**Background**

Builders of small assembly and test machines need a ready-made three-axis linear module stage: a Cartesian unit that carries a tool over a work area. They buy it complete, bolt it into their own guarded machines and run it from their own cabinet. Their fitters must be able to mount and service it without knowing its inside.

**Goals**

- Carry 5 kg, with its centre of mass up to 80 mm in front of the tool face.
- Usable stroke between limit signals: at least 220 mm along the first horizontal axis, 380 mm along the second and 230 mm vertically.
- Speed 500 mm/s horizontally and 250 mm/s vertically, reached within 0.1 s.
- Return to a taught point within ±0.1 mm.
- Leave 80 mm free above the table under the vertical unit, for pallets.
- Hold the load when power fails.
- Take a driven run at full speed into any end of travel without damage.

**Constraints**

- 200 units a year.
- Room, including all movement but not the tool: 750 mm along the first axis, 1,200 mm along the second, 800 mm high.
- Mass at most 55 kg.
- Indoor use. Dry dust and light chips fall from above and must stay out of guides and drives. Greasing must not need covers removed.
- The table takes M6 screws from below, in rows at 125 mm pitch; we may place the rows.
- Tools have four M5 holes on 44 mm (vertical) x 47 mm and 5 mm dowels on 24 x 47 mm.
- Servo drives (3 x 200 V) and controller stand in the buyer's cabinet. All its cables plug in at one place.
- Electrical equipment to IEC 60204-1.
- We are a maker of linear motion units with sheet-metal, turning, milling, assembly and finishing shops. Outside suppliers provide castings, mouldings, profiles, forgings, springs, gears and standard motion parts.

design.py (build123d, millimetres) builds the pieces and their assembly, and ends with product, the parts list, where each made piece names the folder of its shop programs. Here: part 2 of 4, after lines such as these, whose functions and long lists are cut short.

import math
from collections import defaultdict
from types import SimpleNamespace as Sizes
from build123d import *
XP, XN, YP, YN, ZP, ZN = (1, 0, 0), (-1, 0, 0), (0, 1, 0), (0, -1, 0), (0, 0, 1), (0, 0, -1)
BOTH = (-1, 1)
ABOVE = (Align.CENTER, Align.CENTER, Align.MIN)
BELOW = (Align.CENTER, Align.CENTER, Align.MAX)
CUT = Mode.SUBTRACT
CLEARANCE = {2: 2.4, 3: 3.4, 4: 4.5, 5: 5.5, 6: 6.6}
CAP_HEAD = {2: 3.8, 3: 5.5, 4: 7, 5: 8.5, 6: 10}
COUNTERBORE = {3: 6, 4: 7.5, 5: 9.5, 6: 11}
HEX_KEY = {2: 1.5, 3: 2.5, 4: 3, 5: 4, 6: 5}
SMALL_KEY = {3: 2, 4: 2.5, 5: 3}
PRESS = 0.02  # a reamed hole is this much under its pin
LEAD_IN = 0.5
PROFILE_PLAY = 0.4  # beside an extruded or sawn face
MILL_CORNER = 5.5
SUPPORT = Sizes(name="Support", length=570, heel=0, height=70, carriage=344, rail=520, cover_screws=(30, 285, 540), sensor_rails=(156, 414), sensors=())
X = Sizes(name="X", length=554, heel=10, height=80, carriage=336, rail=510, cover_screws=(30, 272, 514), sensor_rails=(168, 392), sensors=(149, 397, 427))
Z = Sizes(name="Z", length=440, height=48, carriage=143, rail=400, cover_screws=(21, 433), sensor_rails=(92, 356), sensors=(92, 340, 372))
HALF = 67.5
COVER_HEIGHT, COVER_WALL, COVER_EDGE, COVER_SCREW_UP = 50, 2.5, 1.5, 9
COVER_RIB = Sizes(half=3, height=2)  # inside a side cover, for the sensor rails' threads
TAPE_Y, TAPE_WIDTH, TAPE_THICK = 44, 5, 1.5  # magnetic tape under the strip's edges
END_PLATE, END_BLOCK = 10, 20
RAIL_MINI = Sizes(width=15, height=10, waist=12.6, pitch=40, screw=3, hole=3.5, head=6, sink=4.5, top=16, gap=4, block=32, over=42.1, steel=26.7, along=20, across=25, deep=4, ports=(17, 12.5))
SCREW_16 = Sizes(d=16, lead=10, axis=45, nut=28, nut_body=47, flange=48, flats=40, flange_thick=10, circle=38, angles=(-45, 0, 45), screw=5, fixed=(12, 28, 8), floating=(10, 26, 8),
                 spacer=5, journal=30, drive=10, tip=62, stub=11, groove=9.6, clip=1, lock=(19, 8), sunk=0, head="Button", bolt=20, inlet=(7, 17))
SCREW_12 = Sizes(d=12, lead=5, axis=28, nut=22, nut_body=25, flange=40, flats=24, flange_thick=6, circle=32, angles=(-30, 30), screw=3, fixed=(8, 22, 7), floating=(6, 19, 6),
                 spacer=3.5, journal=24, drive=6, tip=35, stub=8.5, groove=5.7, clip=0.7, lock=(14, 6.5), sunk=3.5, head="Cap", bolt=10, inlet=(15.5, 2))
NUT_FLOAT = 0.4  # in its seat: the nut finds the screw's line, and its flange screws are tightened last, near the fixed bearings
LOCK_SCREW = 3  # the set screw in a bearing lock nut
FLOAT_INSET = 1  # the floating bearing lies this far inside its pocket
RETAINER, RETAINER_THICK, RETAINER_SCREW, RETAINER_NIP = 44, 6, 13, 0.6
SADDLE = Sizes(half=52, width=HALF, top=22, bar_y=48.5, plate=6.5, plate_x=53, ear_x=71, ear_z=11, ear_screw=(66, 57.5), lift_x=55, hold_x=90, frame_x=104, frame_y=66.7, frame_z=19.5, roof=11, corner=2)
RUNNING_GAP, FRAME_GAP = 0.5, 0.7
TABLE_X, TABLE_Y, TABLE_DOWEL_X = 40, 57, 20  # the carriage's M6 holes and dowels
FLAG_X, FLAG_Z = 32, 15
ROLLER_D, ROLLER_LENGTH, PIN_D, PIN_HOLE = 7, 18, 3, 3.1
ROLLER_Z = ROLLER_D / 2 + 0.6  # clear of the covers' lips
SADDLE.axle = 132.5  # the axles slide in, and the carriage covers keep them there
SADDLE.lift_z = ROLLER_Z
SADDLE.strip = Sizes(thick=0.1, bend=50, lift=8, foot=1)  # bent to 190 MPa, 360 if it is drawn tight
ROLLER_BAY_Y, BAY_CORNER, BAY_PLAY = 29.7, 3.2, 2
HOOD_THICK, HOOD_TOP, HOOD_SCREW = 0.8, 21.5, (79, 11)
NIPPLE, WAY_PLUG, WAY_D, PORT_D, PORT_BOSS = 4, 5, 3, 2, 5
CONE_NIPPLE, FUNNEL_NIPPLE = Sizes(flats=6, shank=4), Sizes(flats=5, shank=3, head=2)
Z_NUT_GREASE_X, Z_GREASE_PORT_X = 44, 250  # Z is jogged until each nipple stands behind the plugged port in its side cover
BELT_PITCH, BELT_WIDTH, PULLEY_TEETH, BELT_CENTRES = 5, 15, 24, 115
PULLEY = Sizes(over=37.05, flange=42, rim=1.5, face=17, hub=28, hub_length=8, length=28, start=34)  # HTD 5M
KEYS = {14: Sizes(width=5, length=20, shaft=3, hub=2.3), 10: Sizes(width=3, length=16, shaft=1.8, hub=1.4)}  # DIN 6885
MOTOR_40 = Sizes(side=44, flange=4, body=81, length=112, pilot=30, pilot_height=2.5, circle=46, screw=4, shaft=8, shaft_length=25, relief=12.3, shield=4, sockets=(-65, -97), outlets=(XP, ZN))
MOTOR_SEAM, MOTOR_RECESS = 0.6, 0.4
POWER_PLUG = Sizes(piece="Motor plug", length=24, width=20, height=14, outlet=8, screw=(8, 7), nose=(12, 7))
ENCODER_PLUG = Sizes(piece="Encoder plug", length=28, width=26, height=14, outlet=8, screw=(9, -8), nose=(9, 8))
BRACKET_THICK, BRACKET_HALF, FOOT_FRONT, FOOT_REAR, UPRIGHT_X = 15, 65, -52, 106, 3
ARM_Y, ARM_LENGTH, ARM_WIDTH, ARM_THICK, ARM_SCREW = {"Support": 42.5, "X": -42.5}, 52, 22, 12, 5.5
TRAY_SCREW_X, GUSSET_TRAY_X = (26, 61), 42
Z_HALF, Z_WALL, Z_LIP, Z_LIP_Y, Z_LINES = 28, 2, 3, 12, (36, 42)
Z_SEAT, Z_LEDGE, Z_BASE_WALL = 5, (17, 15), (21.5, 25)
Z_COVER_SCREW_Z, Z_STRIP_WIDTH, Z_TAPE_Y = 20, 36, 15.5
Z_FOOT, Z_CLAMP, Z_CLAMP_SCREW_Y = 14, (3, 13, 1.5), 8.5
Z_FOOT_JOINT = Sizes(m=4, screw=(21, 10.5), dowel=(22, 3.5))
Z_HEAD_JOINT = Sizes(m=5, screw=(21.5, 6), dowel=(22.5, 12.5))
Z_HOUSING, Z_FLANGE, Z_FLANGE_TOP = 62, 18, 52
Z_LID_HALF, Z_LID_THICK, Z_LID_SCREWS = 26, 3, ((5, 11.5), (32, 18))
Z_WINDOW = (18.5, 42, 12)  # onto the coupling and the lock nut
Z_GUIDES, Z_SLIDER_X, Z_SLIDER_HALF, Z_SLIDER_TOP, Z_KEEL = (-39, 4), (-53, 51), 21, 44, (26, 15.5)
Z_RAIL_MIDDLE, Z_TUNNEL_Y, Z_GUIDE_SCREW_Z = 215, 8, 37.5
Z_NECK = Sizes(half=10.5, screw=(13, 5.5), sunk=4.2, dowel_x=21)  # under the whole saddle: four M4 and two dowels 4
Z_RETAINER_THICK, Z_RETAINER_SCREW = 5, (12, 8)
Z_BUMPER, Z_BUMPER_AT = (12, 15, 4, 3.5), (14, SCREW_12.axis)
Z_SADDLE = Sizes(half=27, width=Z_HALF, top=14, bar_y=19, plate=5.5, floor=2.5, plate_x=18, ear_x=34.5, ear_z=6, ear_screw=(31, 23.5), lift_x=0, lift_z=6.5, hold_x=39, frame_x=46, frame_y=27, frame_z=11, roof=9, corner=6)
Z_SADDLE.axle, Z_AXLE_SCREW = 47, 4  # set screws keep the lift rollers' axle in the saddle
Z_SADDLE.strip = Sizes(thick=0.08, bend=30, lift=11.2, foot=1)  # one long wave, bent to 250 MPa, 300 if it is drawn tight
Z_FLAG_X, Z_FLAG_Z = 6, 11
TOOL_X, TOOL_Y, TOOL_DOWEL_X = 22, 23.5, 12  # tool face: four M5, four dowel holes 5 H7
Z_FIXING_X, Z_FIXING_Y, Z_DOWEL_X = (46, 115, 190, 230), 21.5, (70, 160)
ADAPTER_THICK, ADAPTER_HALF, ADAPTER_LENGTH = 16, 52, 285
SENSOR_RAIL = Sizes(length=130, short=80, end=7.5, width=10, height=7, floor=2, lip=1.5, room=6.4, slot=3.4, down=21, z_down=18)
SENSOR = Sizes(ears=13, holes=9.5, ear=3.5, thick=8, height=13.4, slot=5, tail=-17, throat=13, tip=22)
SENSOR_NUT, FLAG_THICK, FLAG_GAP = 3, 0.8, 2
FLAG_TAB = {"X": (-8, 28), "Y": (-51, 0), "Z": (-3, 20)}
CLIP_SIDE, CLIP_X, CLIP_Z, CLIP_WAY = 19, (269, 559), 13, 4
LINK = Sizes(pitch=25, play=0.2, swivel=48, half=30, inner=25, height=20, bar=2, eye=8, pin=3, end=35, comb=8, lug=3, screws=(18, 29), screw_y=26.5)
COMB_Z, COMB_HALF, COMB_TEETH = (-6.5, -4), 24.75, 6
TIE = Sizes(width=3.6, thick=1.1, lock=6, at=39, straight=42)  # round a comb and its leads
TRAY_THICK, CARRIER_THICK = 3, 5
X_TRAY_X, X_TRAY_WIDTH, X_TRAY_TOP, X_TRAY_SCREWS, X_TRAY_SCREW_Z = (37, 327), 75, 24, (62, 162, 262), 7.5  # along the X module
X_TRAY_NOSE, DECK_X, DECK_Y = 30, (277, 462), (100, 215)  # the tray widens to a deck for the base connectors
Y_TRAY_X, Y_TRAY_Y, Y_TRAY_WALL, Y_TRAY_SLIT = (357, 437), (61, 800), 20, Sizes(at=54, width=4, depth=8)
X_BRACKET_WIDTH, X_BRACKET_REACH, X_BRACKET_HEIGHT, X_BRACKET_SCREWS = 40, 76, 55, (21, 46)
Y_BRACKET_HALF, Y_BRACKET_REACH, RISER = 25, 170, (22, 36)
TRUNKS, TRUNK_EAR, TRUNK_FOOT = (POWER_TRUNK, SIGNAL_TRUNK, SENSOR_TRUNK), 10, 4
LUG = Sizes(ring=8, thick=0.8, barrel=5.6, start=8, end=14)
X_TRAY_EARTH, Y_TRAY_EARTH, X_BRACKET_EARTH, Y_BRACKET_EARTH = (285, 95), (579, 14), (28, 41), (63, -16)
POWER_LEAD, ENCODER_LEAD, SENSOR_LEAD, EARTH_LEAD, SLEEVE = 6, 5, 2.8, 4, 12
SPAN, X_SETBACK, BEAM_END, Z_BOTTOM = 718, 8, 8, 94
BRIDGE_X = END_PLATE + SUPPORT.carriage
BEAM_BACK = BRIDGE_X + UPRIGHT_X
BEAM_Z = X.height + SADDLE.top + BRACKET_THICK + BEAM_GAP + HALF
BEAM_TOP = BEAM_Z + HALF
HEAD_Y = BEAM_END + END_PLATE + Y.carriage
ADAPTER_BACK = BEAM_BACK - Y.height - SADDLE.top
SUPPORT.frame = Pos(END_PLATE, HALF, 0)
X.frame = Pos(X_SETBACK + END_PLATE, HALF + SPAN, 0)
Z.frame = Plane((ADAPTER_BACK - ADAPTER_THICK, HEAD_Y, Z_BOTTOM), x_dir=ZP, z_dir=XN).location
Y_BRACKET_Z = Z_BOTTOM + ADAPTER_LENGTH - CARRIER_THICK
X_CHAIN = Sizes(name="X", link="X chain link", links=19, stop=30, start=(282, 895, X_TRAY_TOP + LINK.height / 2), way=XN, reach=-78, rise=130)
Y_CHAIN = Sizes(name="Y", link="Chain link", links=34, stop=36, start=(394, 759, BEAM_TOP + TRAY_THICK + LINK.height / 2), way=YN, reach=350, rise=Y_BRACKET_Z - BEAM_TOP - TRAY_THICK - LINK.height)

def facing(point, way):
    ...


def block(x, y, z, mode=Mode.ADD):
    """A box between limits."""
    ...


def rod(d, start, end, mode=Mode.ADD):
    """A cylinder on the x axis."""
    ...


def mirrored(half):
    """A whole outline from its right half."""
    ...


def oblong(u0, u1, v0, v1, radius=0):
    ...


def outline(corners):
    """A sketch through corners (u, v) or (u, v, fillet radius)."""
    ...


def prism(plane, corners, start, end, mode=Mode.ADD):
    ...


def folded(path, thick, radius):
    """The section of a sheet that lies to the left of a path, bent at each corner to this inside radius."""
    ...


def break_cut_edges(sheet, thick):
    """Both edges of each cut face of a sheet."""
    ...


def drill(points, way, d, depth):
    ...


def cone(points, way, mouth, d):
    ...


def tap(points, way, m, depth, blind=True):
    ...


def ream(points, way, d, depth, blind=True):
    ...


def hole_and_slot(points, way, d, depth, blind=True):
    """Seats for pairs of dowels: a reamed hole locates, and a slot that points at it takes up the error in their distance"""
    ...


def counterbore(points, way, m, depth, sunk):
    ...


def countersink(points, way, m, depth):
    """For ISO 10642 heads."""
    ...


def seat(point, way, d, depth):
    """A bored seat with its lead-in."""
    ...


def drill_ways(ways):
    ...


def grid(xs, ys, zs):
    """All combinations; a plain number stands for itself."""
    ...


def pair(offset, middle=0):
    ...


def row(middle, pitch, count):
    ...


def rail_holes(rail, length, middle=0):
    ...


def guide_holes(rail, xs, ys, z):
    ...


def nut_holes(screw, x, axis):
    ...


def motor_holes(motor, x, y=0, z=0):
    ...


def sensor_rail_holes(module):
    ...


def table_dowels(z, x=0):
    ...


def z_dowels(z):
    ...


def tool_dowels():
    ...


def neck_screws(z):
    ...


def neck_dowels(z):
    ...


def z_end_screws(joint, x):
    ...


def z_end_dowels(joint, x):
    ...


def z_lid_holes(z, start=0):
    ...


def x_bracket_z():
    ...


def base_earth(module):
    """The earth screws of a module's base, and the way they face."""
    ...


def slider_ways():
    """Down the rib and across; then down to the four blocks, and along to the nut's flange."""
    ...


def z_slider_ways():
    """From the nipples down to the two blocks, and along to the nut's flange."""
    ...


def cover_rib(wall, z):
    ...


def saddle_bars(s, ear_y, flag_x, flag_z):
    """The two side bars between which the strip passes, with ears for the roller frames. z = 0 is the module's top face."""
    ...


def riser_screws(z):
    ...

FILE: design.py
def make_adapter():
    """Joins the Y carriage and the Z module, in the Z module's coordinates."""
    middle = BEAM_Z - Z_BOTTOM
    low, high = pair(HALF, middle)
    half = [(Z_HALF, 0), (Z_HALF, low, MILL_CORNER), (ADAPTER_HALF, low, 3), (ADAPTER_HALF, high, 3), (Z_HALF, high, MILL_CORNER), (Z_HALF, ADAPTER_LENGTH)]
    with BuildPart() as adapter:
        prism(Plane.XY, [(c[1], c[0], *c[2:]) for c in mirrored(half)], -ADAPTER_THICK, 0)
        counterbore(adapter_screws(0), ZP, 6, ADAPTER_THICK, 6.5)
        counterbore(grid(Z_FIXING_X, pair(Z_FIXING_Y), -ADAPTER_THICK), ZN, 4, ADAPTER_THICK, 7)
        counterbore(riser_screws(0), ZP, 4, ADAPTER_THICK, 7)
        hole_and_slot(adapter_dowels(), ZN, 5, 6)
        hole_and_slot(z_dowels(0), ZP, 3, 5)
    return adapter.part


def adapter_screws(z):
    return grid(pair(TABLE_Y, BEAM_Z - Z_BOTTOM), pair(TABLE_X), z)


def adapter_dowels():
    return [(BEAM_Z - Z_BOTTOM - y, x, z) for x, y, z in table_dowels(-ADAPTER_THICK)]


def z_base_section(stock=0):
    side, edge = Z_HALF - Z_WALL, RAIL_MINI.width / 2 + 0.05 - stock
    return mirrored([(side, -stock), (side, Z_BASE_WALL[1]), Z_BASE_WALL, (Z_BASE_WALL[0], Z_LEDGE[1]), Z_LEDGE, (Z_LEDGE[0], Z_SEAT + 1.5), (edge, Z_SEAT + 1.5), (edge, Z_SEAT + stock)])


def make_z_base():
    with BuildPart() as base:
        prism(Plane.YZ, z_base_section(), Z_FOOT, Z.length)
        tap(grid(rail_holes(RAIL_MINI, Z.rail, Z_RAIL_MIDDLE), 0, Z_SEAT), ZP, 3, Z_SEAT, blind=False)
        tap(grid(Z_FIXING_X, pair(Z_FIXING_Y), 0), ZN, 4, 9)
        tap(*base_earth(Z), 4, 9)
        ream(z_dowels(0), ZN, 3 - PRESS, 6, blind=False)
        for joint, x, way in ((Z_FOOT_JOINT, Z_FOOT, XN), (Z_HEAD_JOINT, Z.length, XP)):
            tap(z_end_screws(joint, x), way, joint.m, 12)
            ream(z_end_dowels(joint, x), way, 3 - PRESS, 6, blind=False)
        for s in BOTH:
            tap(grid(Z.cover_screws, s * (Z_HALF - Z_WALL), Z_COVER_SCREW_Z), (0, s, 0), 3, Z_HALF - Z_WALL - Z_BASE_WALL[0], blind=False)
    return base.part


def z_cover_section(side):
    top, inner, (a, b) = Z.height, Z_HALF - Z_WALL, pair(TAPE_WIDTH / 2, Z_TAPE_Y)
    lines = [p for z in Z_LINES for p in ((Z_HALF, z - 0.7), (Z_HALF - 0.5, z), (Z_HALF, z + 0.7))]
    section = [(Z_LIP_Y - 0.5, top - Z_LIP), (inner, top - Z_LIP), *cover_rib(inner, top - SENSOR_RAIL.z_down), (inner, 0), (Z_HALF, 0), *lines, (Z_HALF, top - COVER_EDGE), (Z_HALF - COVER_EDGE, top),
               (b, top), (b, top - TAPE_THICK), (a, top - TAPE_THICK), (a, top), (Z_LIP_Y - 0.5, top)]
    return [(side * y, z) for y, z in section]


def z_grease_port():
    return [(Z_GREASE_PORT_X, Z_HALF, SCREW_12.axis + SCREW_12.inlet[1])]


def make_z_side_cover(side):
    """side is +1 for the one that carries the sensors."""
    with BuildPart() as cover:
        prism(Plane.YZ, z_cover_section(1), 0, Z.length - PROFILE_PLAY)
        drill(grid(Z.cover_screws, Z_HALF, Z_COVER_SCREW_Z), YP, CLEARANCE[3], Z_WALL)
        if side > 0:
            tap(grid(sensor_rail_holes(Z), Z_HALF, Z.height - SENSOR_RAIL.z_down), YP, 3, Z_WALL + COVER_RIB.height, blind=False)
            tap(z_grease_port(), YP, NIPPLE, Z_WALL + COVER_RIB.height, blind=False)
        else:
            mirror(about=Plane.XZ, mode=Mode.REPLACE)
    return cover.part


def make_z_foot_block():
    side, crown, ledge, screw = Z_HALF - Z_WALL - PROFILE_PLAY, Z_LIP_Y - 0.5 - PROFILE_PLAY, Z.height - Z_LIP - PROFILE_PLAY, SCREW_12
    (low, high), waist = pair(COVER_RIB.half + 2, Z.height - SENSOR_RAIL.z_down), side - COVER_RIB.height
    notch = [(side, low), (waist, low, 1.7), (waist, high, 1.7), (side, high)]  # for the covers' ribs
    with BuildPart() as foot:
        prism(Plane.YZ, mirrored([(side, 0), *notch, (side, ledge), (crown, ledge), (crown, Z.height)]), 0, Z_FOOT)
        seat((Z_FOOT, 0, screw.axis), XP, screw.floating[1], FLOAT_INSET + screw.stub + 1.5)  # for the floating 626 bearing
        counterbore(z_end_screws(Z_FOOT_JOINT, 0), XN, Z_FOOT_JOINT.m, Z_FOOT, 4.4)
        hole_and_slot(z_end_dowels(Z_FOOT_JOINT, Z_FOOT), XP, 3, 5)
        tap(grid(Z_FOOT, pair(Z_BUMPER_AT[0]), Z_BUMPER_AT[1]), XP, Z_BUMPER[2], 5)
        tap(grid(sum(Z_CLAMP[:2]) / 2, pair(Z_CLAMP_SCREW_Y), Z.height), ZP, 3, 6)
    return foot.part


def make_z_strip_clamp():
    start, end, thick = Z_CLAMP
    with BuildPart() as clamp:
        prism(Plane.XY, oblong(start, end, *pair(Z_STRIP_WIDTH / 2), 1.5), 0, thick)
        drill(grid((start + end) / 2, pair(Z_CLAMP_SCREW_Y), thick), ZP, CLEARANCE[3], thick)
    return clamp.part


def z_window():
    start, end, half = Z_WINDOW
    return oblong(start, end, -half, half, 4.5)


def make_z_housing():
    axis, (_, outside, width) = SCREW_12.axis, SCREW_12.fixed
    with BuildPart() as housing:
        block((0, Z_HOUSING), Z_HALF, (0, Z.height))
        block((Z_HOUSING - Z_FLANGE, Z_HOUSING), Z_HALF, (0, Z_FLANGE_TOP))
        seat((0, 0, axis), XN, outside, 2 * width)  # for two 708 bearings
        drill([(0, 0, axis)], XN, outside - 4, Z_HOUSING)
        seat((Z_HOUSING, 0, axis), XP, MOTOR_40.pilot, Z_HOUSING - 2 * width - 3)  # 40-frame servo flange: pilot 30, four holes on a 46 circle
        tap(motor_holes(MOTOR_40, Z_HOUSING, 0, axis), XP, 4, 10)
        prism(Plane.XY, z_window(), axis, Z.height, CUT)
        counterbore(z_end_screws(Z_HEAD_JOINT, Z_HOUSING), XP, Z_HEAD_JOINT.m, Z_HOUSING, Z_HOUSING - 30)
        hole_and_slot(z_end_dowels(Z_HEAD_JOINT, 0), XN, 3, 5)
        tap(grid(0, pair(Z_RETAINER_SCREW[0]), pair(Z_RETAINER_SCREW[1], axis)), XN, 3, 7)
        tap(z_lid_holes(Z.height), ZP, 3, 6)
    return housing.part


def make_z_lid():
    """Closes the coupling's window and clamps the strip's upper end."""
    with BuildPart() as lid:
        block((0, Z_HOUSING - Z_FLANGE - 0.2), Z_LID_HALF, (0, Z_LID_THICK))
        prism(Plane.XY, oblong(-10, 2 * Z_LID_SCREWS[0][0] + 4, *pair(Z_STRIP_WIDTH / 2 + 1), MILL_CORNER), 0, Z_SADDLE.strip.thick, CUT)
        countersink(z_lid_holes(Z_LID_THICK), ZP, 3, Z_LID_THICK)
    return lid.part


def make_z_retainer():
    """Clamps the outer rings of the fixed bearings and carries the upper bumpers"""
    t = Z_RETAINER_THICK
    with BuildPart() as retainer:
        prism(Plane.YZ, oblong(*pair(Z_SLIDER_HALF), Z_KEEL[1], Z.height - Z_LIP - PROFILE_PLAY, 1), -t, -RETAINER_NIP)
        with Locations((0, 0, SCREW_12.axis)):
            rod(SCREW_12.fixed[1] - 0.4, -RETAINER_NIP, 0)  # only this land bears, whatever the rings' width
        drill([(0, 0, SCREW_12.axis)], XP, SCREW_12.fixed[1] - 4, t)
        countersink(grid(-t, pair(Z_RETAINER_SCREW[0]), pair(Z_RETAINER_SCREW[1], SCREW_12.axis)), XN, 3, t)
        tap(grid(-t, pair(Z_BUMPER_AT[0]), Z_BUMPER_AT[1]), XN, Z_BUMPER[2], t, blind=False)
    return retainer.part


def make_z_slider():
    """Joins two guide blocks, the ball nut and the saddle"""
    screw, under, (start, end) = SCREW_12, Z_SEAT + RAIL_MINI.top, Z_SLIDER_X
    roof = screw.axis + screw.d / 2 + 1
    with BuildPart() as slider:
        block(Z_SLIDER_X, Z_SLIDER_HALF, (under, Z_SLIDER_TOP))
        block((Z_KEEL[0], end), Z_SLIDER_HALF, (Z_KEEL[1], under))
        seat((end, 0, screw.axis), XP, screw.nut + NUT_FLOAT, screw.nut_body + 1)
        prism(Plane.XY, oblong(start - 10, Z_KEEL[0] + MILL_CORNER + 1, *pair(Z_TUNNEL_Y), MILL_CORNER), 0, roof, CUT)
        tap(nut_holes(screw, end, screw.axis), XP, screw.screw, 9)
        counterbore(guide_holes(RAIL_MINI, Z_GUIDES, (0,), Z_SLIDER_TOP), ZP, 3, Z_SLIDER_TOP - under, Z_SLIDER_TOP - Z_GUIDE_SCREW_Z)
        tap(neck_screws(Z_SLIDER_TOP), ZP, 4, Z_SLIDER_TOP - roof, blind=False)
        ream(neck_dowels(Z_SLIDER_TOP), ZP, 4 - PRESS, 5)
        drill_ways(z_slider_ways())
    return slider.part


def make_z_saddle():
    """The tool plate; its neck reaches down between the covers' lips to the slider."""
    s, sole = Z_SADDLE, Z_SLIDER_TOP - Z.height
    with BuildPart() as saddle:
        block(s.ear_x, s.bar_y, (RUNNING_GAP, s.plate))
        for end in BOTH:  # room for the strip's slopes
            for start, floor in ((s.plate_x, s.floor), (s.half, 0)):
                prism(Plane.XY, oblong(end * start, end * s.frame_x, *pair(s.bar_y), 2.2), floor, s.plate, CUT)
        prism(Plane.XY, oblong(*pair(ROLLER_D / 2 + BAY_PLAY), *pair(s.bar_y), 2.2), s.floor, s.plate, CUT)  # bay of the lift rollers
        block(s.half, Z_NECK.half, (sole, RUNNING_GAP))
        saddle_bars(s, s.width, Z_FLAG_X, Z_FLAG_Z)
        tap(grid(pair(TOOL_X), pair(TOOL_Y), s.top), ZP, 5, s.top, blind=False)
        ream(tool_dowels(), ZP, 5, 7)
        counterbore(neck_screws(s.plate), ZP, 4, s.plate - sole, Z_NECK.sunk)
        hole_and_slot(neck_dowels(s.floor), ZP, 4, s.floor - sole, blind=False)
    return saddle.part


def make_z_carriage_cover():
    s = Z_SADDLE
    half = [(s.frame_y, -s.frame_x, s.corner), (s.frame_y, -s.half - 0.3), (s.bar_y - 0.3, -s.half - 0.3), (s.bar_y - 0.3, s.half + 0.3), (s.frame_y, s.half + 0.3), (s.frame_y, s.frame_x, s.corner)]
    with BuildPart() as cover:
        prism(Plane.XY, [(c[1], c[0], *c[2:]) for c in mirrored(half)], 0, HOOD_THICK)
        drill(grid(pair(s.ear_screw[0]), pair(s.ear_screw[1]), HOOD_THICK), ZP, CLEARANCE[3], HOOD_THICK)
    return cover.part


# ---------------------------------------------------------------- sensor fittings, trays and chain brackets

def sensor_rail_section():
    r = SENSOR_RAIL
    return mirrored([(r.width / 2, 0), (r.width / 2, r.height), (r.slot / 2, r.height), (r.slot / 2, r.height - r.lip), (r.room / 2, r.height - r.lip), (r.room / 2, r.floor)])


def make_sensor_rail(length):
    r = SENSOR_RAIL
    with BuildPart() as rail:
        prism(Plane.YZ, sensor_rail_section(), *pair(length / 2))
        screws = grid(pair(length / 2 - r.end), 0, r.height)
        drill(screws, ZP, CLEARANCE[3], r.height)
        drill(screws, ZP, r.room - 0.2, r.lip)
    return rail.part


def make_sensor_nut():
    """Slides in the sensor rail"""
    with BuildPart() as nut:
        prism(Plane.XY, oblong(*pair(SENSOR.ears), *pair(SENSOR_RAIL.room / 2 - PROFILE_PLAY), 1), -SENSOR_NUT, 0)
        tap(grid(pair(SENSOR.holes), 0, 0), ZP, 3, SENSOR_NUT, blind=False)
    return nut.part


def sensor_side(module):
    """Rails, sensors and flag are on the -y side of a large module, on the +y side of Z."""
    if module is Z:
        return Sizes(side=1, half=Z_HALF, down=SENSOR_RAIL.z_down, rail="Z sensor rail", flag="Z sensor flag", screw=(Z_FLAG_X, Z_FLAG_Z), top=Z_SADDLE.top)
    return Sizes(side=-1, half=HALF, down=SENSOR_RAIL.down, rail="Sensor rail", flag="Sensor flag" if module is X else "Y sensor flag", screw=(FLAG_X, FLAG_Z), top=SADDLE.top - 1)


def make_flag(module):
    """From a saddle's side (y = 0) out over the sensors' tips and down into their slots."""
    s, out = sensor_side(module), SENSOR_RAIL.height + (SENSOR.height - FLAG_THICK) / 2
    jog, tab = SENSOR.tip - s.down + FLAG_GAP, sorted(s.side * x for x in FLAG_TAB[module.name])
    ends = min(tab[0], -s.screw[0] - 5), max(tab[1], s.screw[0] + 5)
    with BuildPart() as flag:
        prism(Plane.YZ, folded([(0, s.top), (0, jog), (out, jog), (out, SENSOR.throat + FLAG_GAP - s.down)], FLAG_THICK, FLAG_THICK), *ends)
        for edge, end in zip(tab, ends):
            if edge != end:
                block((edge, end), (0, 2 * out), (-s.down, jog + 2), CUT)
        drill(grid(pair(s.screw[0]), 0, s.screw[1]), YN, CLEARANCE[3], FLAG_THICK)
    return flag.part


def chain_frame(chain):
    return Plane(chain.start, x_dir=chain.way, z_dir=ZP).location


def chain_screws(chain, moving, z):
    """Where a chain's fixed or moving end is screwed on, in the product's coordinates."""
    along = [(chain.reach if moving else 0) - x for x in LINK.screws]
    return [(*tuple((chain_frame(chain) * Pos(p)).position)[:2], z) for p in grid(along, pair(LINK.screw_y), 0)]


def from_origin(points, origin):
    return [tuple(Vector(p) - Vector(origin)) for p in points]


def y_tray_screws():
    top = BEAM_TOP + TRAY_THICK
    return [p for m in (SUPPORT, X) for p in ((BRIDGE_X + GUSSET_TRAY_X, m.frame.position.Y, top), *grid([BRIDGE_X + x for x in TRAY_SCREW_X], m.frame.position.Y + ARM_Y[m.name], top))]


Y_TRAY_AT = (Y_TRAY_X[0], Y_TRAY_Y[0], BEAM_TOP)
X_TRAY_AT = (X_SETBACK + END_PLATE, SPAN + 2 * HALF, 0)
X_BRACKET_AT = (BEAM_BACK, SPAN + HALF + BRACKET_HALF, x_bracket_z())
Y_BRACKET_AT = (ADAPTER_BACK, HEAD_Y, Y_BRACKET_Z)


def make_y_tray(brushed=True):
    width, length, wall = Y_TRAY_X[1] - Y_TRAY_X[0], Y_TRAY_Y[1] - Y_TRAY_Y[0], Y_TRAY_WALL
    with BuildPart() as tray:
        prism(Plane.XZ, folded([(0, wall), (0, 0), (width, 0), (width, wall)], TRAY_THICK, TRAY_THICK), -length, 0)
        block((width / 2, width), pair(Y_TRAY_SLIT.width / 2, Y_TRAY_SLIT.at), (wall - Y_TRAY_SLIT.depth, wall), CUT)
        prism(Plane.YZ, [(0, wall - 8), (20, wall), (0, wall)], 0, width, CUT)
        if brushed:
            break_cut_edges(tray, TRAY_THICK)
        tap([(width, *Y_TRAY_EARTH)], XP, 4, TRAY_THICK, blind=False)
        countersink(from_origin(y_tray_screws(), Y_TRAY_AT), ZP, 3, TRAY_THICK)
        tap(from_origin(chain_screws(Y_CHAIN, False, BEAM_TOP + TRAY_THICK), Y_TRAY_AT), ZP, 3, TRAY_THICK, blind=False)
    return tray.part


def trunk_screws(trunk, z):
    return grid(trunk.neck + trunk.length / 2, pair((trunk.width + TRUNK_EAR) / 2), z)


def make_x_tray(brushed=True):
    """Carries the lower run of the X chain and the base connectors; the deck's outer edge stands on the table"""
    (start, end), (near, far), (inner, outer), top = X_TRAY_X, DECK_X, DECK_Y, X_TRAY_TOP
    with BuildPart() as tray:
        prism(Plane.YZ, folded([(outer, 0), (outer, top), (0, top), (0, 1)], TRAY_THICK, TRAY_THICK), start, far)
        prism(Plane.XY, [(start, X_TRAY_WIDTH - X_TRAY_NOSE), (start + X_TRAY_NOSE, X_TRAY_WIDTH), (near, X_TRAY_WIDTH, TRAY_THICK), (near, outer), (start, outer)], 0, top, CUT)
        prism(Plane.XY, [(end, 0), (far, 0), (far, inner), (end, inner, TRAY_THICK)], 0, top, CUT)  # room for the motor
        if brushed:
            break_cut_edges(tray, TRAY_THICK)
        drill(grid(X_TRAY_SCREWS, 0, X_TRAY_SCREW_Z), YN, CLEARANCE[4], TRAY_THICK)
        tap(from_origin(chain_screws(X_CHAIN, False, top), X_TRAY_AT), ZP, 3, TRAY_THICK, blind=False)
        feet = from_origin([(trunk.place * Pos(p)).position for trunk in TRUNKS for p in trunk_screws(trunk, 0)], X_TRAY_AT)
        tap([*feet, (*X_TRAY_EARTH, top)], ZP, 4, TRAY_THICK, blind=False)
    return tray.part


def make_x_chain_bracket():
    with BuildPart() as bracket:
        prism(Plane.YZ, folded([(0, X_BRACKET_HEIGHT), (0, 0), (X_BRACKET_REACH, 0)], CARRIER_THICK, 1.5 * CARRIER_THICK), 0, X_BRACKET_WIDTH)
        drill(grid(BRACKET_THICK / 2, 0, X_BRACKET_SCREWS), YN, CLEARANCE[4], CARRIER_THICK)
        tap(from_origin(chain_screws(X_CHAIN, True, x_bracket_z()), X_BRACKET_AT), ZN, 3, CARRIER_THICK, blind=False)
        tap([(X_BRACKET_EARTH[0], 0, X_BRACKET_EARTH[1])], YN, 4, CARRIER_THICK, blind=False)
    return bracket.part


def y_bracket_screws(z):
    return grid(RISER[0] / 2, pair(Y_BRACKET_HALF - 7), z)


def make_y_chain_bracket():
    with BuildPart() as bracket:
        prism(Plane.XY, oblong(0, Y_BRACKET_REACH, *pair(Y_BRACKET_HALF), 3), 0, CARRIER_THICK)
        drill(y_bracket_screws(CARRIER_THICK), ZP, CLEARANCE[4], CARRIER_THICK)
        tap(from_origin(chain_screws(Y_CHAIN, True, Y_BRACKET_Z), Y_BRACKET_AT), ZN, 3, CARRIER_THICK, blind=False)
        tap([(*Y_BRACKET_EARTH, 0)], ZN, 4, CARRIER_THICK, blind=False)
    return bracket.part


def make_bracket_block():
    """Joins the Y chain bracket to the back of the adapter."""
    with BuildPart() as riser:
        block((0, RISER[0]), Y_BRACKET_HALF, (-RISER[1], 0))
        tap(y_bracket_screws(0), ZP, 4, 9)
        tap([(0, y, x - ADAPTER_LENGTH + CARRIER_THICK) for x, y, _ in riser_screws(0)], XN, 4, 9)
    return riser.part


# ---------------------------------------------------------------- bought parts

def hex_socket(flats, top, depth):
    with BuildSketch(Plane.XY.offset(top), mode=Mode.PRIVATE) as socket:
        RegularPolygon(flats / 2, 6, major_radius=False)
    extrude(socket.sketch, amount=-depth, mode=CUT)


def turned(profile):
    revolve(Plane.XZ * outline(profile), Axis.Z)


def shank(m, length):
    return [(0, -length), (0.38 * m, -length), (m / 2, 0.12 * m - length)]


def make_cap_screw(m, length):
    head = CAP_HEAD[m] / 2
    with BuildPart() as screw:
        turned([*shank(m, length), (m / 2, 0), (head, 0), (head, 0.9 * m), (0.9 * head, m), (0, m)])
        hex_socket(HEX_KEY[m], m, 0.55 * m)
    return screw.part


def make_button_screw(m, length):
    with BuildPart() as screw:
        turned([*shank(m, length), (m / 2, 0), (0.95 * m, 0), (0.95 * m, 0.1 * m), (0.6 * m, 0.55 * m, 0.4 * m), (0, 0.55 * m)])
        hex_socket(SMALL_KEY[m], 0.55 * m, 0.35 * m)
    return screw.part


def make_sunk_screw(m, length):
    with BuildPart() as screw:
        turned([*shank(m, length), (m / 2, -0.62 * m), (1.12 * m, 0), (0, 0)])
        hex_socket(SMALL_KEY[m], 0, 0.44 * m)
    return screw.part


def make_set_screw(m, length):
    with BuildPart() as screw:
        turned([*shank(m, length), (m / 2, 0), (0, 0)])
        hex_socket(m / 2, 0, 0.4 * length)
    return screw.part


def make_nut(m, flats, height):
    with BuildPart() as nut:
        with BuildSketch():
            RegularPolygon(flats / 2, 6, major_radius=False)
            Circle(m / 2, mode=CUT)
        extrude(amount=height)
    return nut.part


def make_lock_nut(screw):
    """A square bearing lock nut along x, with a set screw hole toward +z."""
    flats, height = screw.lock
    with BuildPart() as nut:
        prism(Plane.YZ, chamfered_square(flats / 2, 2), 0, height)
        rod(screw.fixed[0], 0, height, CUT)
        drill([(height / 2, 0, flats / 2)], ZP, LOCK_SCREW, flats / 2)
    return nut.part


def make_earth_lug():
    """A ring terminal on z = 0, with its barrel toward +x."""
    with BuildPart() as lug:
        Cylinder(LUG.ring / 2, LUG.thick, align=ABOVE)
        block((0, LUG.end), 2, (0, LUG.thick))
        with Locations((0, 0, (LUG.barrel + LUG.thick) / 2)):
            rod(LUG.barrel, LUG.start, LUG.end)
            rod(EARTH_LEAD + 0.2, LUG.start, LUG.end, CUT)
        Hole(2.15)
    return lug.part


def make_earth_screw():
    """M4 x 8 with a captive toothed washer, which is drawn pressed flat."""
    washer, head = 0.8, CAP_HEAD[4] / 2
    with BuildPart() as screw:
        turned([*shank(4, 8 - washer), (2, 0), (LUG.ring / 2, 0), (LUG.ring / 2, washer), (head, washer), (head, washer + 3, 1), (0, washer + 3)])
        hex_socket(SMALL_KEY[4], washer + 3, 2)
    return screw.part


def make_pin(d, length):
    with BuildPart() as pin:
        Cylinder(d / 2, length, align=ABOVE)
        chamfer(pin.edges().filter_by(GeomType.CIRCLE), d / 10)
    return pin.part


def make_key(key):
    with BuildPart() as part:
        with BuildSketch():
            SlotOverall(key.length, key.width)
        extrude(amount=key.width)
    return part.part


def make_ring(bearing, outer):
    bore, outside, width = bearing
    split = bore + 0.32 * (outside - bore)
    with BuildPart() as ring:
        Cylinder((outside if outer else split) / 2, width, align=ABOVE)
        if outer:
            chamfer(ring.edges().filter_by(GeomType.CIRCLE), 0.3)
        Hole((split + 0.6 if outer else bore) / 2)
    return ring.part


def make_circlip(screw):
    """DIN 471, sprung into its groove."""
    inner, lug, gap = screw.groove / 2, 2 + screw.groove / 8, screw.groove / 4
    with BuildPart() as clip:
        with BuildSketch():
            with Locations((0, 0.3)):
                Circle(inner + 0.42 * lug)
            with Locations((0, -inner)):
                Rectangle(gap + 1.8 * lug, 2 * lug)
            Circle(inner + lug, mode=Mode.INTERSECT)
            Circle(inner, mode=CUT)
            Rectangle(gap, 3 * inner, align=(Align.CENTER, Align.MAX), mode=CUT)
            with Locations(*((s * (gap + 0.9 * lug) / 2, -inner - 0.3 * lug) for s in BOTH)):
                Circle(0.6, mode=CUT)
        extrude(amount=screw.clip)
    return clip.part


def rail_section(rail, play):
    w, n, h = rail.width / 2 + play, rail.waist / 2 + play, rail.height
    return mirrored([(w, 0), (w, 0.45 * h), (n, 0.58 * h), (n, 0.68 * h), (w, 0.8 * h), (w, 0.95 * h + play), (w - 0.05 * h, h + play)])


def make_rail(rail, length):
    holes = grid(rail_holes(rail, length), 0, rail.height)
    with BuildPart() as part:
        prism(Plane.YZ, rail_section(rail, 0), *pair(length / 2))
        drill(holes, ZP, rail.hole, rail.height)
        drill(holes, ZP, rail.head, rail.sink)
    return part.part


def make_guide_block(rail):
    with BuildPart() as part:
        block(rail.steel / 2, rail.block / 2, (rail.gap, rail.top))
        chamfer(part.edges().filter_by(Axis.X).group_by(Axis.Z)[-1], 0.5)
        block(rail.over / 2, rail.block / 2 - 0.5, (rail.gap, rail.top - 1))  # ball returns and end seals
        prism(Plane.YZ, rail_section(rail, 0.05), *pair(rail.over / 2), CUT)
        drill(guide_holes(rail, (0,), (0,), rail.top), ZP, rail.screw, rail.deep)
        x, y = rail.ports
        ports = grid(x, sorted(set(pair(y))), rail.top)
        with Locations(*ports):  # their seals press against the slider
            Cylinder(PORT_BOSS / 2, 1, align=BELOW)
        drill(ports, ZP, PORT_D, rail.top - rail.height)
        block(pair(PORT_D, x), y + PORT_D, (rail.height, rail.height + 1), CUT)
    return part.part


def thread_length(module):
    return module.length - (Z_FOOT if module is Z else 2 * END_BLOCK) + FLOAT_INSET


def key_place(d, end):
    """A key in the top of a shaft that lies on the x axis and ends at end."""
    return Pos(end - 2 - KEYS[d].length / 2, 0, d / 2 - KEYS[d].shaft)


def make_ball_screw(screw, length):
    """Along x, with the shoulder for the fixed bearings at x = 0."""
    groove = -length - screw.floating[2]
    with BuildPart() as part:
        rod(screw.d, -length, 0)
        chamfer(part.edges().filter_by(GeomType.CIRCLE), 1)
        rod(screw.fixed[0], 0, screw.journal)
        rod(screw.drive, screw.journal, screw.tip)
        rod(screw.floating[0], -length - screw.stub, -length)
        ends = part.edges().filter_by(GeomType.CIRCLE).sort_by(Axis.X)
        chamfer([ends[0], ends[-1]], LEAD_IN)
        rod(screw.d, groove - screw.clip - 0.1, groove, CUT)
        rod(screw.groove, groove - screw.clip - 0.1, groove)
        if screw.drive in KEYS:
            add(key_place(screw.drive, screw.tip) * make_key(KEYS[screw.drive]), mode=CUT)
    return part.part


def make_ball_nut(screw):
    """Along x, with the flange's seating face at x = 0. Grease enters through that face."""
    y, z = screw.inlet
    inlet = Vector(0, y if screw is SCREW_16 else -y, z)  # Z's nut is turned end for end
    with BuildPart() as nut:
        rod(screw.flange, -screw.flange_thick, 0)
        block(screw.flange, screw.flange, screw.flats / 2, Mode.INTERSECT)
        rod(screw.nut - 0.02, 0, screw.nut_body)
        chamfer(nut.edges().filter_by(GeomType.CIRCLE).sort_by(Axis.X)[-1], 0.8)
        rod(screw.d, -screw.flange_thick, screw.nut_body, CUT)
        drill(nut_holes(screw, 0, 0), XP, CLEARANCE[screw.screw], screw.flange_thick)
        if screw.sunk:
            drill(nut_holes(screw, -screw.flange_thick, 0), XN, COUNTERBORE[screw.screw], screw.sunk)
        drill([inlet], XP, WAY_D, (screw.flange_thick + WAY_D) / 2)
        drill([inlet - Vector(screw.flange_thick / 2, 0, 0)], inlet, PORT_D, inlet.length)
    return nut.part


def make_grease_nipple():
    with BuildPart() as nipple:
        with BuildSketch():
            RegularPolygon(CONE_NIPPLE.flats / 2, 6, major_radius=False)
        extrude(amount=2.5)
        turned([*shank(NIPPLE, CONE_NIPPLE.shank), (NIPPLE / 2, 4.5), (3.25, 6.5), (2, 9), (0, 9)])
    return nipple.part

def make_funnel_nipple():
    """Takes a grease gun's needle nozzle."""
    with BuildPart() as nipple:
        with BuildSketch():
            RegularPolygon(FUNNEL_NIPPLE.flats / 2, 6, major_radius=False)
        extrude(amount=FUNNEL_NIPPLE.head)
        turned([*shank(NIPPLE, FUNNEL_NIPPLE.shank), (NIPPLE / 2, 0), (0, 0)])
        cone([(0, 0, FUNNEL_NIPPLE.head)], ZP, NIPPLE, PORT_D)
    return nipple.part


def make_bumper(d, length, stud, stud_length):
    with BuildPart() as bumper:
        turned([*shank(stud, stud_length), (stud / 2, 0), (d / 2, 0), (d / 2, length, d / 8), (0, length)])
    return bumper.part


def make_tape(length):
    with BuildPart() as tape:
        block(length / 2 - 1, TAPE_WIDTH / 2 - 0.2, (-TAPE_THICK, 0))
    return tape.part


def make_pulley(bore, flanged):
    """Along x from the hub's end; one set screw over the key (+z), the other toward +y. The belt slides onto the one without flanges."""
    p, key, rim = PULLEY, KEYS[bore], PULLEY.rim * flanged
    with BuildPart() as pulley:
        rod(p.hub, 0, p.hub_length)
        with BuildSketch(Plane.YZ.offset(p.hub_length + rim)):
            Circle(p.over / 2)
            with PolarLocations(p.over / 2, PULLEY_TEETH, start_angle=180 / PULLEY_TEETH):
                RectangleRounded(4.3, 3.3, 1.5, mode=CUT)
        extrude(amount=p.length - p.hub_length - 2 * rim)
        if flanged:
            rod(p.flange, p.hub_length, p.hub_length + rim)
            rod(p.flange, p.length - rim, p.length)
        rod(bore, 0, p.length, CUT)
        block((0, p.length), key.width / 2, (0, bore / 2 + key.hub), CUT)
        drill([(p.hub_length / 2, 0, p.hub / 2)], ZP, 5, p.hub / 2)
        drill([(p.hub_length / 2, p.hub / 2, 0)], YP, 5, p.hub / 2)
    return pulley.part


def make_belt():
    """Round two equal pulleys on x axes at y = 0 and y = BELT_CENTRES."""
    radius = PULLEY_TEETH * BELT_PITCH / (2 * math.pi)
    half_loop = BELT_CENTRES + math.pi * radius

    def spot(s, out):
        back, s = divmod(s, half_loop)
        turn = max(s - BELT_CENTRES, 0) / radius
        y, z = min(s, BELT_CENTRES) + (radius + out) * math.sin(turn), -(radius + out) * math.cos(turn)
        return (BELT_CENTRES - y, -z) if back else (y, z)

    tooth = ((-1.6, -0.53), (-1.3, -1.8), (-0.5, -2.5), (0.5, -2.5), (1.3, -1.8), (1.6, -0.53))
    with BuildPart() as belt:
        with BuildSketch(Plane.YZ):
            with Locations((BELT_CENTRES / 2, 0)):
                SlotCenterToCenter(BELT_CENTRES, 2 * (radius + 1.2))
            Polygon(*(spot((k + 0.5) * BELT_PITCH + u, out) for k in range(round(2 * half_loop / BELT_PITCH)) for u, out in tooth), align=None, mode=CUT)
        extrude(amount=BELT_WIDTH / 2, both=True)
    return belt.part


def make_coupling_hub(bore):
    """One clamp hub of the jaw coupling, along x from its outer face, with two jaws."""
    with BuildPart() as hub:
        rod(25, 0, 19)
        prism(Plane.YZ, [(0, 0), (-7, 14), (-14, 14), (-14, -14), (-7, -14)], 10, 19, CUT)
        prism(Plane.YZ, [(0, 0), (7, -14), (14, -14), (14, 14), (7, 14)], 10, 19, CUT)
        rod(13, 10, 19, CUT)
        rod(bore, 0, 10, CUT)
        block((0, 10), (0, 13), 0.5, CUT)
        drill([(5, 8, 13)], ZP, 3, 26)
        counterbore([(5, 8, 13)], ZP, 3, 13, 9)
    return hub.part


def make_coupling_spider():
    with BuildPart() as spider:
        rod(24, -5, 5)
        for a, b in ((1, 0), (-1, 0), (0, 1), (0, -1)):
            prism(Plane.YZ, [(2 * a + b, 2 * b - a), (14 * a + 7 * b, 14 * b - 7 * a), (14 * a - 7 * b, 14 * b + 7 * a), (2 * a - b, 2 * b + a)], -5, 5, CUT)
        rod(12.8, -5, 5)
        rod(9, -5, 5, CUT)
    return spider.part


def chamfered_square(half, corner):
    return mirrored([(half - corner, -half), (half, corner - half), (half, half - corner), (half - corner, half)])


def plug_places(motor):
    """The power plug and the encoder plug on a motor's +y side; a lead leaves along its plug's x."""
    return [Plane((x, motor.side / 2, 0), x_dir=way, z_dir=YP).location for x, way in zip(motor.sockets, motor.outlets)]


def plug_screws(plug, z):
    return [(s * plug.screw[0], s * plug.screw[1], z) for s in BOTH]


def plug_nose(plug, play):
    """The power plug's is an oblong with one cut corner, the encoder plug's a D."""
    u, v = (size / 2 + play for size in plug.nose)
    return [(-u, -v), (u - 2, -v), (u, 2 - v), (u, v), (-u, v)] if plug is POWER_PLUG else [(-u, -v), (u, -v), (u, v, v), (-u, v, v)]


def motor_socket(plug, place):
    prism(Plane(place), oblong(*pair(plug.length / 2), *pair(plug.width / 2)), -3, 0)
    prism(Plane(place), plug_nose(plug, 0.1), -4.5, 0, CUT)
    drill([(place * Pos(p)).position for p in plug_screws(plug, 0)], YP, 2, 5)


def make_motor(motor):
    """A servo's case along x, with its flange face at x = 0 and the shaft toward +x."""
    half, relief, seam = motor.side / 2, motor.relief, motor.shield - motor.body
    with BuildPart() as case:
        prism(Plane.YZ, chamfered_square(half, 2), -motor.body, 0)
        for _, y, z in grid(0, BOTH, BOTH):  # room for the flange screws
            prism(Plane.YZ, oblong(y * relief, y * motor.side, z * relief, z * motor.side, 3.5), -motor.body, -motor.flange, CUT)
        for offset in row(0, relief / 2, 4):  # ribs
            for s in BOTH:
                block((seam, -motor.flange), pair(0.8, offset), (s * half, s * (half - 0.8)), CUT)
            block((seam, -motor.flange), (-half, 0.8 - half), pair(0.8, offset), CUT)
        with BuildSketch(Plane.YZ.offset(seam), Plane.YZ.offset(-motor.flange - MOTOR_SEAM)):  # seams of the end shields
            Rectangle(motor.side, motor.side)
            Rectangle(motor.side - 2 * MOTOR_SEAM, motor.side - 2 * MOTOR_SEAM, mode=CUT)
        extrude(amount=MOTOR_SEAM, mode=CUT)
        rod(motor.pilot - 0.02, 0, motor.pilot_height)
        rod(motor.shaft + 0.1, 4 - motor.body, motor.pilot_height, CUT)
        rod(half + 1, 19 - motor.body, -14, CUT)
        drill(motor_holes(motor, 0), XP, CLEARANCE[motor.screw], motor.flange)
        motor_socket(POWER_PLUG, plug_places(motor)[0])
    return case.part


def make_encoder_cap(motor):
    half = motor.side / 2
    with BuildPart() as cap:
        prism(Plane.YZ, chamfered_square(half, 2), -motor.length, -motor.body)
        chamfer(cap.faces().sort_by(Axis.X)[0].edges(), 1.5)
        chamfer(cap.faces().sort_by(Axis.X)[-1].edges(), 0.6)
        prism(Plane.YZ, oblong(*pair(0.6 * half), *pair(half / 2), 1.5), -motor.length, MOTOR_RECESS - motor.length, CUT)  # for the rating plate
        motor_socket(ENCODER_PLUG, plug_places(motor)[1])
        if motor is MOTOR_40:  # ways of the flange screws and their key
            drill(motor_holes(motor, -motor.length), XN, COUNTERBORE[motor.screw], motor.length - motor.body)
        else:
            for _, y, z in grid(0, BOTH, BOTH):
                prism(Plane.YZ, oblong(y * motor.relief, y * motor.side, z * motor.relief, z * motor.side, 3.5), -motor.length, -motor.body, CUT)
    return cap.part


def make_rotor(motor):
    with BuildPart() as rotor:
        rod(motor.shaft, 4.1 - motor.body, motor.shaft_length)
        chamfer(rotor.edges().filter_by(GeomType.CIRCLE), LEAD_IN)
        rod(motor.side / 2, 19.1 - motor.body, -14.1)
        if motor.shaft in KEYS:
            add(key_place(motor.shaft, motor.shaft_length - 2) * make_key(KEYS[motor.shaft]), mode=CUT)
    return rotor.part


def make_motor_plug(plug):
    with BuildPart() as part:
        block(plug.length / 2, plug.width / 2, (0, plug.height))
        chamfer(part.faces().sort_by(Axis.Z)[-1].edges(), 2)
        prism(Plane.XY, plug_nose(plug, 0), -4, 0)
        drill(plug_screws(plug, plug.height), ZP, CLEARANCE[2], plug.height)
        drill(plug_screws(plug, plug.height), ZP, 4.2, plug.height - 8)
        drill([(plug.length / 2, 0, plug.outlet)], XP, 6.5, 4)
    return part.part


def make_sensor():
    """A slotted light barrier on z = 0; the flag passes along x through the fork, which points to +y."""
    s = SENSOR
    with BuildPart() as sensor:
        block(s.thick / 2, (s.tail + 6, s.tip), (0, s.height))
        block(s.thick / 2, (s.throat, s.tip), pair(s.slot / 2, s.height / 2), CUT)
        block(s.thick / 2 - 1, (s.tail, s.tail + 6), (1, s.height - 1))  # the lead's plug
        prism(Plane.XY, oblong(*pair(s.ears), *pair(4), 2), 0, s.ear)
        drill(grid(pair(s.holes), 0, s.ear), ZP, CLEARANCE[3], s.ear)
    return sensor.part


def make_cable_clip():
    with BuildPart() as clip:
        prism(Plane.XY, oblong(*pair(CLIP_SIDE / 2), *pair(CLIP_SIDE / 2), 2), 0, 1.5)
        block(4, 7.5, (0, 8.5))
        block(4, 6, (1.5, 7), CUT)
    return clip.part


def make_trunk_plug(trunk):
    """A surface-mounted connector: the leads enter its gland at x = 0, and the cabinet's cable plugs in from above."""
    t, (u, v) = trunk, (size / 2 for size in trunk.face)
    middle = t.neck + t.length / 2
    with BuildPart() as plug:
        prism(Plane.XY, oblong(*pair(t.length / 2, middle), *pair(t.width / 2), 2), 0, t.height)
        chamfer(plug.faces().sort_by(Axis.Z)[-1].edges(), 1)
        prism(Plane.XY, oblong(*pair(TRUNK_EAR, middle), *pair(t.width / 2 + TRUNK_EAR), 3), 0, TRUNK_FOOT)
        with Locations((0, 0, t.height / 2)):
            rod(t.gland - 2, 0, t.neck + 1)
        with BuildSketch(Plane.YZ.offset(t.neck / 4)):
            with Locations((0, t.height / 2)):
                RegularPolygon(t.gland / 2, 6, major_radius=False)
        extrude(amount=t.neck / 2)
        for wall, mode in ((0.8, Mode.ADD), (0, CUT)):
            shell = mirrored([(u + wall - 1.5, -v - wall, 2 + wall), (u + wall, v + wall, 2 + wall)])
            prism(Plane.XY, [(middle + x, y, r) for x, y, r in shell], t.height, t.height + 6, mode)
        drill(trunk_screws(t, TRUNK_FOOT), ZP, CLEARANCE[4], TRUNK_FOOT)
    return plug.part


def link_cheeks(pin_at, eye_at, span, relief):
    """Both side plates of a chain link over span: pins at pin_at, eyes at eye_at, and a wedge cut away toward +z, the inside of the bend."""
    half, middle = LINK.height / 2, (LINK.inner + LINK.half) / 2
    wedge = half * math.tan(math.radians(relief)) - LINK.play
    start, end = span[0] + LINK.play, span[1] - LINK.play
    for s in BOTH:
        prism(Plane.XZ, [(start, -half), (end, -half), (end, 0), (end - wedge, half), (start + wedge, half), (start, 0)], *sorted((-s * LINK.inner, -s * LINK.half)))
        for x, own, other in ((pin_at, LINK.inner, LINK.half), (eye_at, LINK.half, LINK.inner)):
            if x is None:
                continue
            way = (0, s if other > own else -s, 0)
            drill([(x, s * other, 0)], way, 2 * LINK.eye + 0.4, abs(other - middle) + 0.05)
            with Locations(facing((x, s * own, 0), way)):
                Cylinder(LINK.eye, abs(own - middle) - 0.05, align=ABOVE)
                if own == LINK.inner:
                    Cylinder(LINK.pin, LINK.half - LINK.inner, align=ABOVE)
                else:
                    Cylinder(LINK.pin + 0.1, LINK.half - LINK.inner, align=ABOVE, mode=CUT)
    block((start + 0.5, end - 0.5), LINK.inner, (-half, LINK.bar - half))


def make_chain_link(chain):
    with BuildPart() as link:
        link_cheeks(0, LINK.pitch, (0, LINK.pitch), chain.stop / 2)
        block((4, LINK.pitch - 4), LINK.inner, (LINK.height / 2 - LINK.bar, LINK.height / 2))
    return link.part


def make_chain_end(moving):
    """A swivelling end link with its pivot at the origin, four screw holes, and a comb that the leads are tied to."""
    way, half = 1 if moving else -1, LINK.height / 2
    with BuildPart() as link:
        link_cheeks(0 if moving else None, None if moving else 0, sorted((0, way * LINK.end)), LINK.swivel)
        block((way * 13, way * LINK.end), LINK.half, (LINK.bar - half, half), CUT)
        for s in BOTH:
            block((way * 13, way * (LINK.end - 0.7)), (s * (LINK.inner - 2), s * LINK.half), (-half, LINK.lug - half))
        block((way * (LINK.end - 3), way * (LINK.end - 0.7)), LINK.inner - 2, (-half, COMB_Z[1]))
        tooth = 2 * COMB_HALF / (2 * COMB_TEETH - 1)
        for y in row(0, 2 * tooth, COMB_TEETH):
            prism(Plane.YZ, oblong(*pair(tooth / 2, y), *COMB_Z, 1), *sorted((way * (LINK.end - 3), way * (LINK.end + LINK.comb))))
        drill(grid([way * x for x in LINK.screws], pair(LINK.screw_y), -half), ZN, CLEARANCE[3], LINK.lug)
    return link.part


def make_cable_tie():
    """A loop across x, with its lock toward +z."""
    top = POWER_LEAD / 2
    with BuildPart() as tie:
        for out, mode in ((TIE.thick, Mode.ADD), (0, CUT)):
            prism(Plane.YZ, oblong(*pair(COMB_HALF + out), COMB_Z[0] - out, top + out, 1 + out), *pair(TIE.width / 2), mode)
        block(TIE.lock / 2, TIE.lock / 2, (top, top + 4.5))
    return tie.part


# ---------------------------------------------------------------- putting it together

places, bodies, joins, bends, hardware = defaultdict(list), defaultdict(list, frame=[]), [], [], {}
HEADS = {"Cap": "ISO4762", "Button": "ISO7380", "Countersunk": "ISO10642", "Set": "ISO4026"}


def direction(frame, way):
    return [round(v, 4) + 0 for v in (frame * Pos(way)).position - frame.position]


def point(frame, at):
    return [round(v, 4) + 0 for v in (frame * Pos(at)).position]


class Bench:
    """Places copies in a frame, in their order of assembly, and notes the body that each moves with."""

    def __init__(self, frame, body, steps=None):
        self.frame, self.body, self.steps = frame, body, [] if steps is None else steps

    def on(self, body=None, place=Location()):
        return Bench(self.frame * place, body or self.body, self.steps)

    def aside(self, body=None, place=Location()):
        return Bench(self.frame * place, body or self.body)

    def unit(self, parts, way, travel):
        """parts: (piece, place, body) that come in one move; without a way they are laid in place."""
        names = []
        for piece, place, body in parts:
            places[piece].append(self.frame * place)
            names.append(f"{piece}-{len(places[piece])}")
            bodies[body or self.body].append(names[-1])
        self.steps.append({"put": names, **({"from": direction(self.frame, way), "travel": travel} if way else {"in_place": travel})})
        return names

    def put(self, piece, way, travel, *spots):
        return self.unit([(piece, spot, None) for spot in spots or (Location(),)], way, travel)

    def fit(self, name, group, way, travel):
        self.steps += [{"group": name, "steps": group.steps}, {"put": ["@" + name], "from": direction(self.frame, way), "travel": travel}]

    def screws(self, head, m, length, points, way, deep=0):
        piece = f"{head} screw M{m}x{length}"
        hardware[piece] = {"bought": f"{HEADS[head]} M{m}x{length}", "finish": "stainless steel"}
        return self.put(piece, way, length + deep + 10, *(facing(p, way) for p in points))

    def pins(self, d, length, points, way, deep, into):
        """Dowel pins, pressed so deep into a copy."""
        piece = f"Dowel pin {d}x{length}"
        hardware[piece] = {"bought": f"ISO2338 {d}x{length}"}
        joins.extend([pin, into, "press"] for pin in self.put(piece, way, length + 10, *(facing(p, way) * Pos(0, 0, -deep) for p in points)))

    def bearing(self, name, x, way, travel, spindle):
        self.unit([(f"Bearing {name} outer ring", facing((x, 0, 0), XP), None), (f"Bearing {name} inner ring", facing((x, 0, 0), XP), spindle)], way, travel)


def fit_guides(bench, module, moving, rail, name, rows, xs, middle, z, screw):
    bench.put(f"{module.name} rail", ZP, 60, *(Pos(middle, y, z) for y in rows))
    bench.screws("Cap", rail.screw, screw, grid(rail_holes(rail, module.rail, middle), rows, z + rail.height - rail.sink), ZP, 20)
    for x, turn in zip(sorted(xs, reverse=True), (180, 0)):  # their grease ports face each other
        bench.on(moving).put(name, XN, module.carriage + x + rail.over, *(Pos(module.carriage + x, y, z) * Rot(0, 0, turn) for y in rows))


def close_ways(bench, ways, nipple=None):
    """A nipple, or a set screw in thread sealant, in each tapped mouth."""
    for w in (w for w in ways if w.tap):
        if nipple:
            bench.put(nipple, w.way, 15, Plane(w.at, x_dir=XP, z_dir=w.way).location)
        else:
            bench.screws("Set", w.tap, w.tap, [w.at], w.way)


def axle_place(x, z=ROLLER_Z):
    return Plane((x, 0, z), x_dir=YP, z_dir=ZP).location


def z_roller_place(x, side, z=ROLLER_Z):
    return facing((x, side * 0.3, z), (0, side, 0))


def fit_rollers(bench, s, x, way):
    if s is SADDLE:
        bench.put("Strip roller", way, 25, *(facing((x, side * (ROLLER_BAY_Y + s.bar_y - ROLLER_LENGTH) / 2, ROLLER_Z), (0, side, 0)) for side in BOTH))
        bench.put("Roller axle", YP, s.axle + 10, axle_place(x))
    else:
        bench.put("Strip roller", way, 20, *(z_roller_place(x, side, s.lift_z) for side in BOTH))
        bench.put("Z roller axle", YP, s.axle + 15, axle_place(x, s.lift_z))
        for side in BOTH:
            bench.screws("Set", Z_AXLE_SCREW, Z_AXLE_SCREW, [(x, side * s.width, s.lift_z)], (0, side, 0))


def fit_roller_frames(top, module, s, piece):
    for turn, end in ((180, "idle"), (0, "drive")):
        frame = top.aside(place=Rot(0, 0, turn))
        if s is SADDLE:
            frame.put(piece, ZP, 30)
            fit_rollers(frame, s, s.hold_x, ZN)
        else:
            frame.put("Z roller axle", ZP, 10, axle_place(s.hold_x))
            for side in BOTH:
                frame.put("Strip roller", (0, side, 0), 30, z_roller_place(s.hold_x, side))
        top.fit(f"{module.name} hold-down rollers at the {end} end", frame, ZP, 40)
        if s is Z_SADDLE:
            top.put(piece, ZP, 30, Rot(0, 0, turn))


def note_strip(module, carriage):
    """A sealing strip is lifted over the slider and saddle that run under it, and laid down again by the roller frames."""
    bends.extend([f"{module.name} sealing strip-1", copy] for copy in carriage if any(word in copy.lower() for word in ("slider", "saddle", "frame", "axle", "dowel", "countersunk")))


def fit_sensors(bench, top, module):
    r, s = SENSOR_RAIL, sensor_side(module)
    side = s.side
    wall = bench.on(place=Plane((0, side * s.half, module.height - s.down), x_dir=(-side, 0, 0), z_dir=(0, side, 0)).location)
    for k, middle in enumerate(module.sensor_rails):
        loaded = wall.aside()
        loaded.put(s.rail, ZP, 20, Pos(-side * middle, 0, 0))
        for x in sorted(-side * x for x in module.sensors if abs(x - middle) < r.length / 2):
            loaded.put("Sensor nut", XP, r.length, Pos(x, 0, r.height - r.lip))
            loaded.put("Photo sensor", ZP, 20, Pos(x, 0, r.height))
            loaded.screws("Button", 3, 8, grid(pair(SENSOR.holes, x), 0, r.height + SENSOR.ear), ZP)
        wall.fit(f"{module.name} sensor rail {k + 1}", loaded, ZP, 12)
    wall.screws("Button", 3, 6, grid([-side * x for x in sensor_rail_holes(module)], 0, r.floor), ZP)
    top.put(s.flag, (0, side, 0), 20, Pos(0, side * s.half, 0) * Rot(0, 0, 90 - 90 * side))
    top.screws("Button", 3, 6, grid(pair(s.screw[0]), side * (s.half + FLAG_THICK), s.screw[1]), (0, side, 0))


def fit_ball_screw(bench, module, moving, screw, slider, flange, way, bearing):
    """The slider with nut, screw and floating bearing, lowered onto the guide blocks."""
    name, spindle = module.name, f"{module.name} screw"
    shoulder = module.length - (0 if module is Z else END_BLOCK)
    start = (Z_FOOT if module is Z else END_BLOCK) - FLOAT_INSET - screw.floating[2]
    unit, face = bench.aside(moving), module.carriage + flange
    carriage = unit.on(place=Pos(module.carriage, 0, 0))
    carriage.put(slider, ZP, 60)
    if module is Z:
        close_ways(carriage, z_slider_ways(), "Z grease nipple")
    else:
        close_ways(carriage, slider_ways())
    axis = unit.on(place=Pos(0, 0, screw.axis))
    axis.unit([(f"{name} ball nut", Pos(face, 0, 0) * Rot(0, 0, 180 * (way == XP)), None), (f"{name} ball screw", Pos(shoulder, 0, 0), spindle)], way, module.length)
    unit.screws(screw.head, screw.screw, screw.bolt, nut_holes(screw, face + way[0] * (screw.flange_thick - screw.sunk), screw.axis), way)
    axis.on(bench.body).bearing(bearing, start, XN, 20, spindle)
    joins.append([*axis.on(spindle).put(f"Circlip {screw.floating[0]}", XN, 10, facing((start, 0, 0), XN)), f"{name} ball screw-1", "snap"])
    bench.fit(f"{name} screw with slider", unit, ZP, 80)


def fit_lock_nut(axis, screw, spindle, spacer):
    start = 2 * screw.fixed[2]
    axis.on(spindle).put(spacer, XP, 70, facing((start, 0, 0), XP))
    nut = axis.on(spindle, Pos(start + screw.spacer, 0, 0))
    nut.put(f"Lock nut M{screw.fixed[0]}", XP, 70)
    nut.screws("Set", LOCK_SCREW, LOCK_SCREW, [(screw.lock[1] / 2, 0, screw.fixed[0] / 2 + LOCK_SCREW)], ZP, 15)
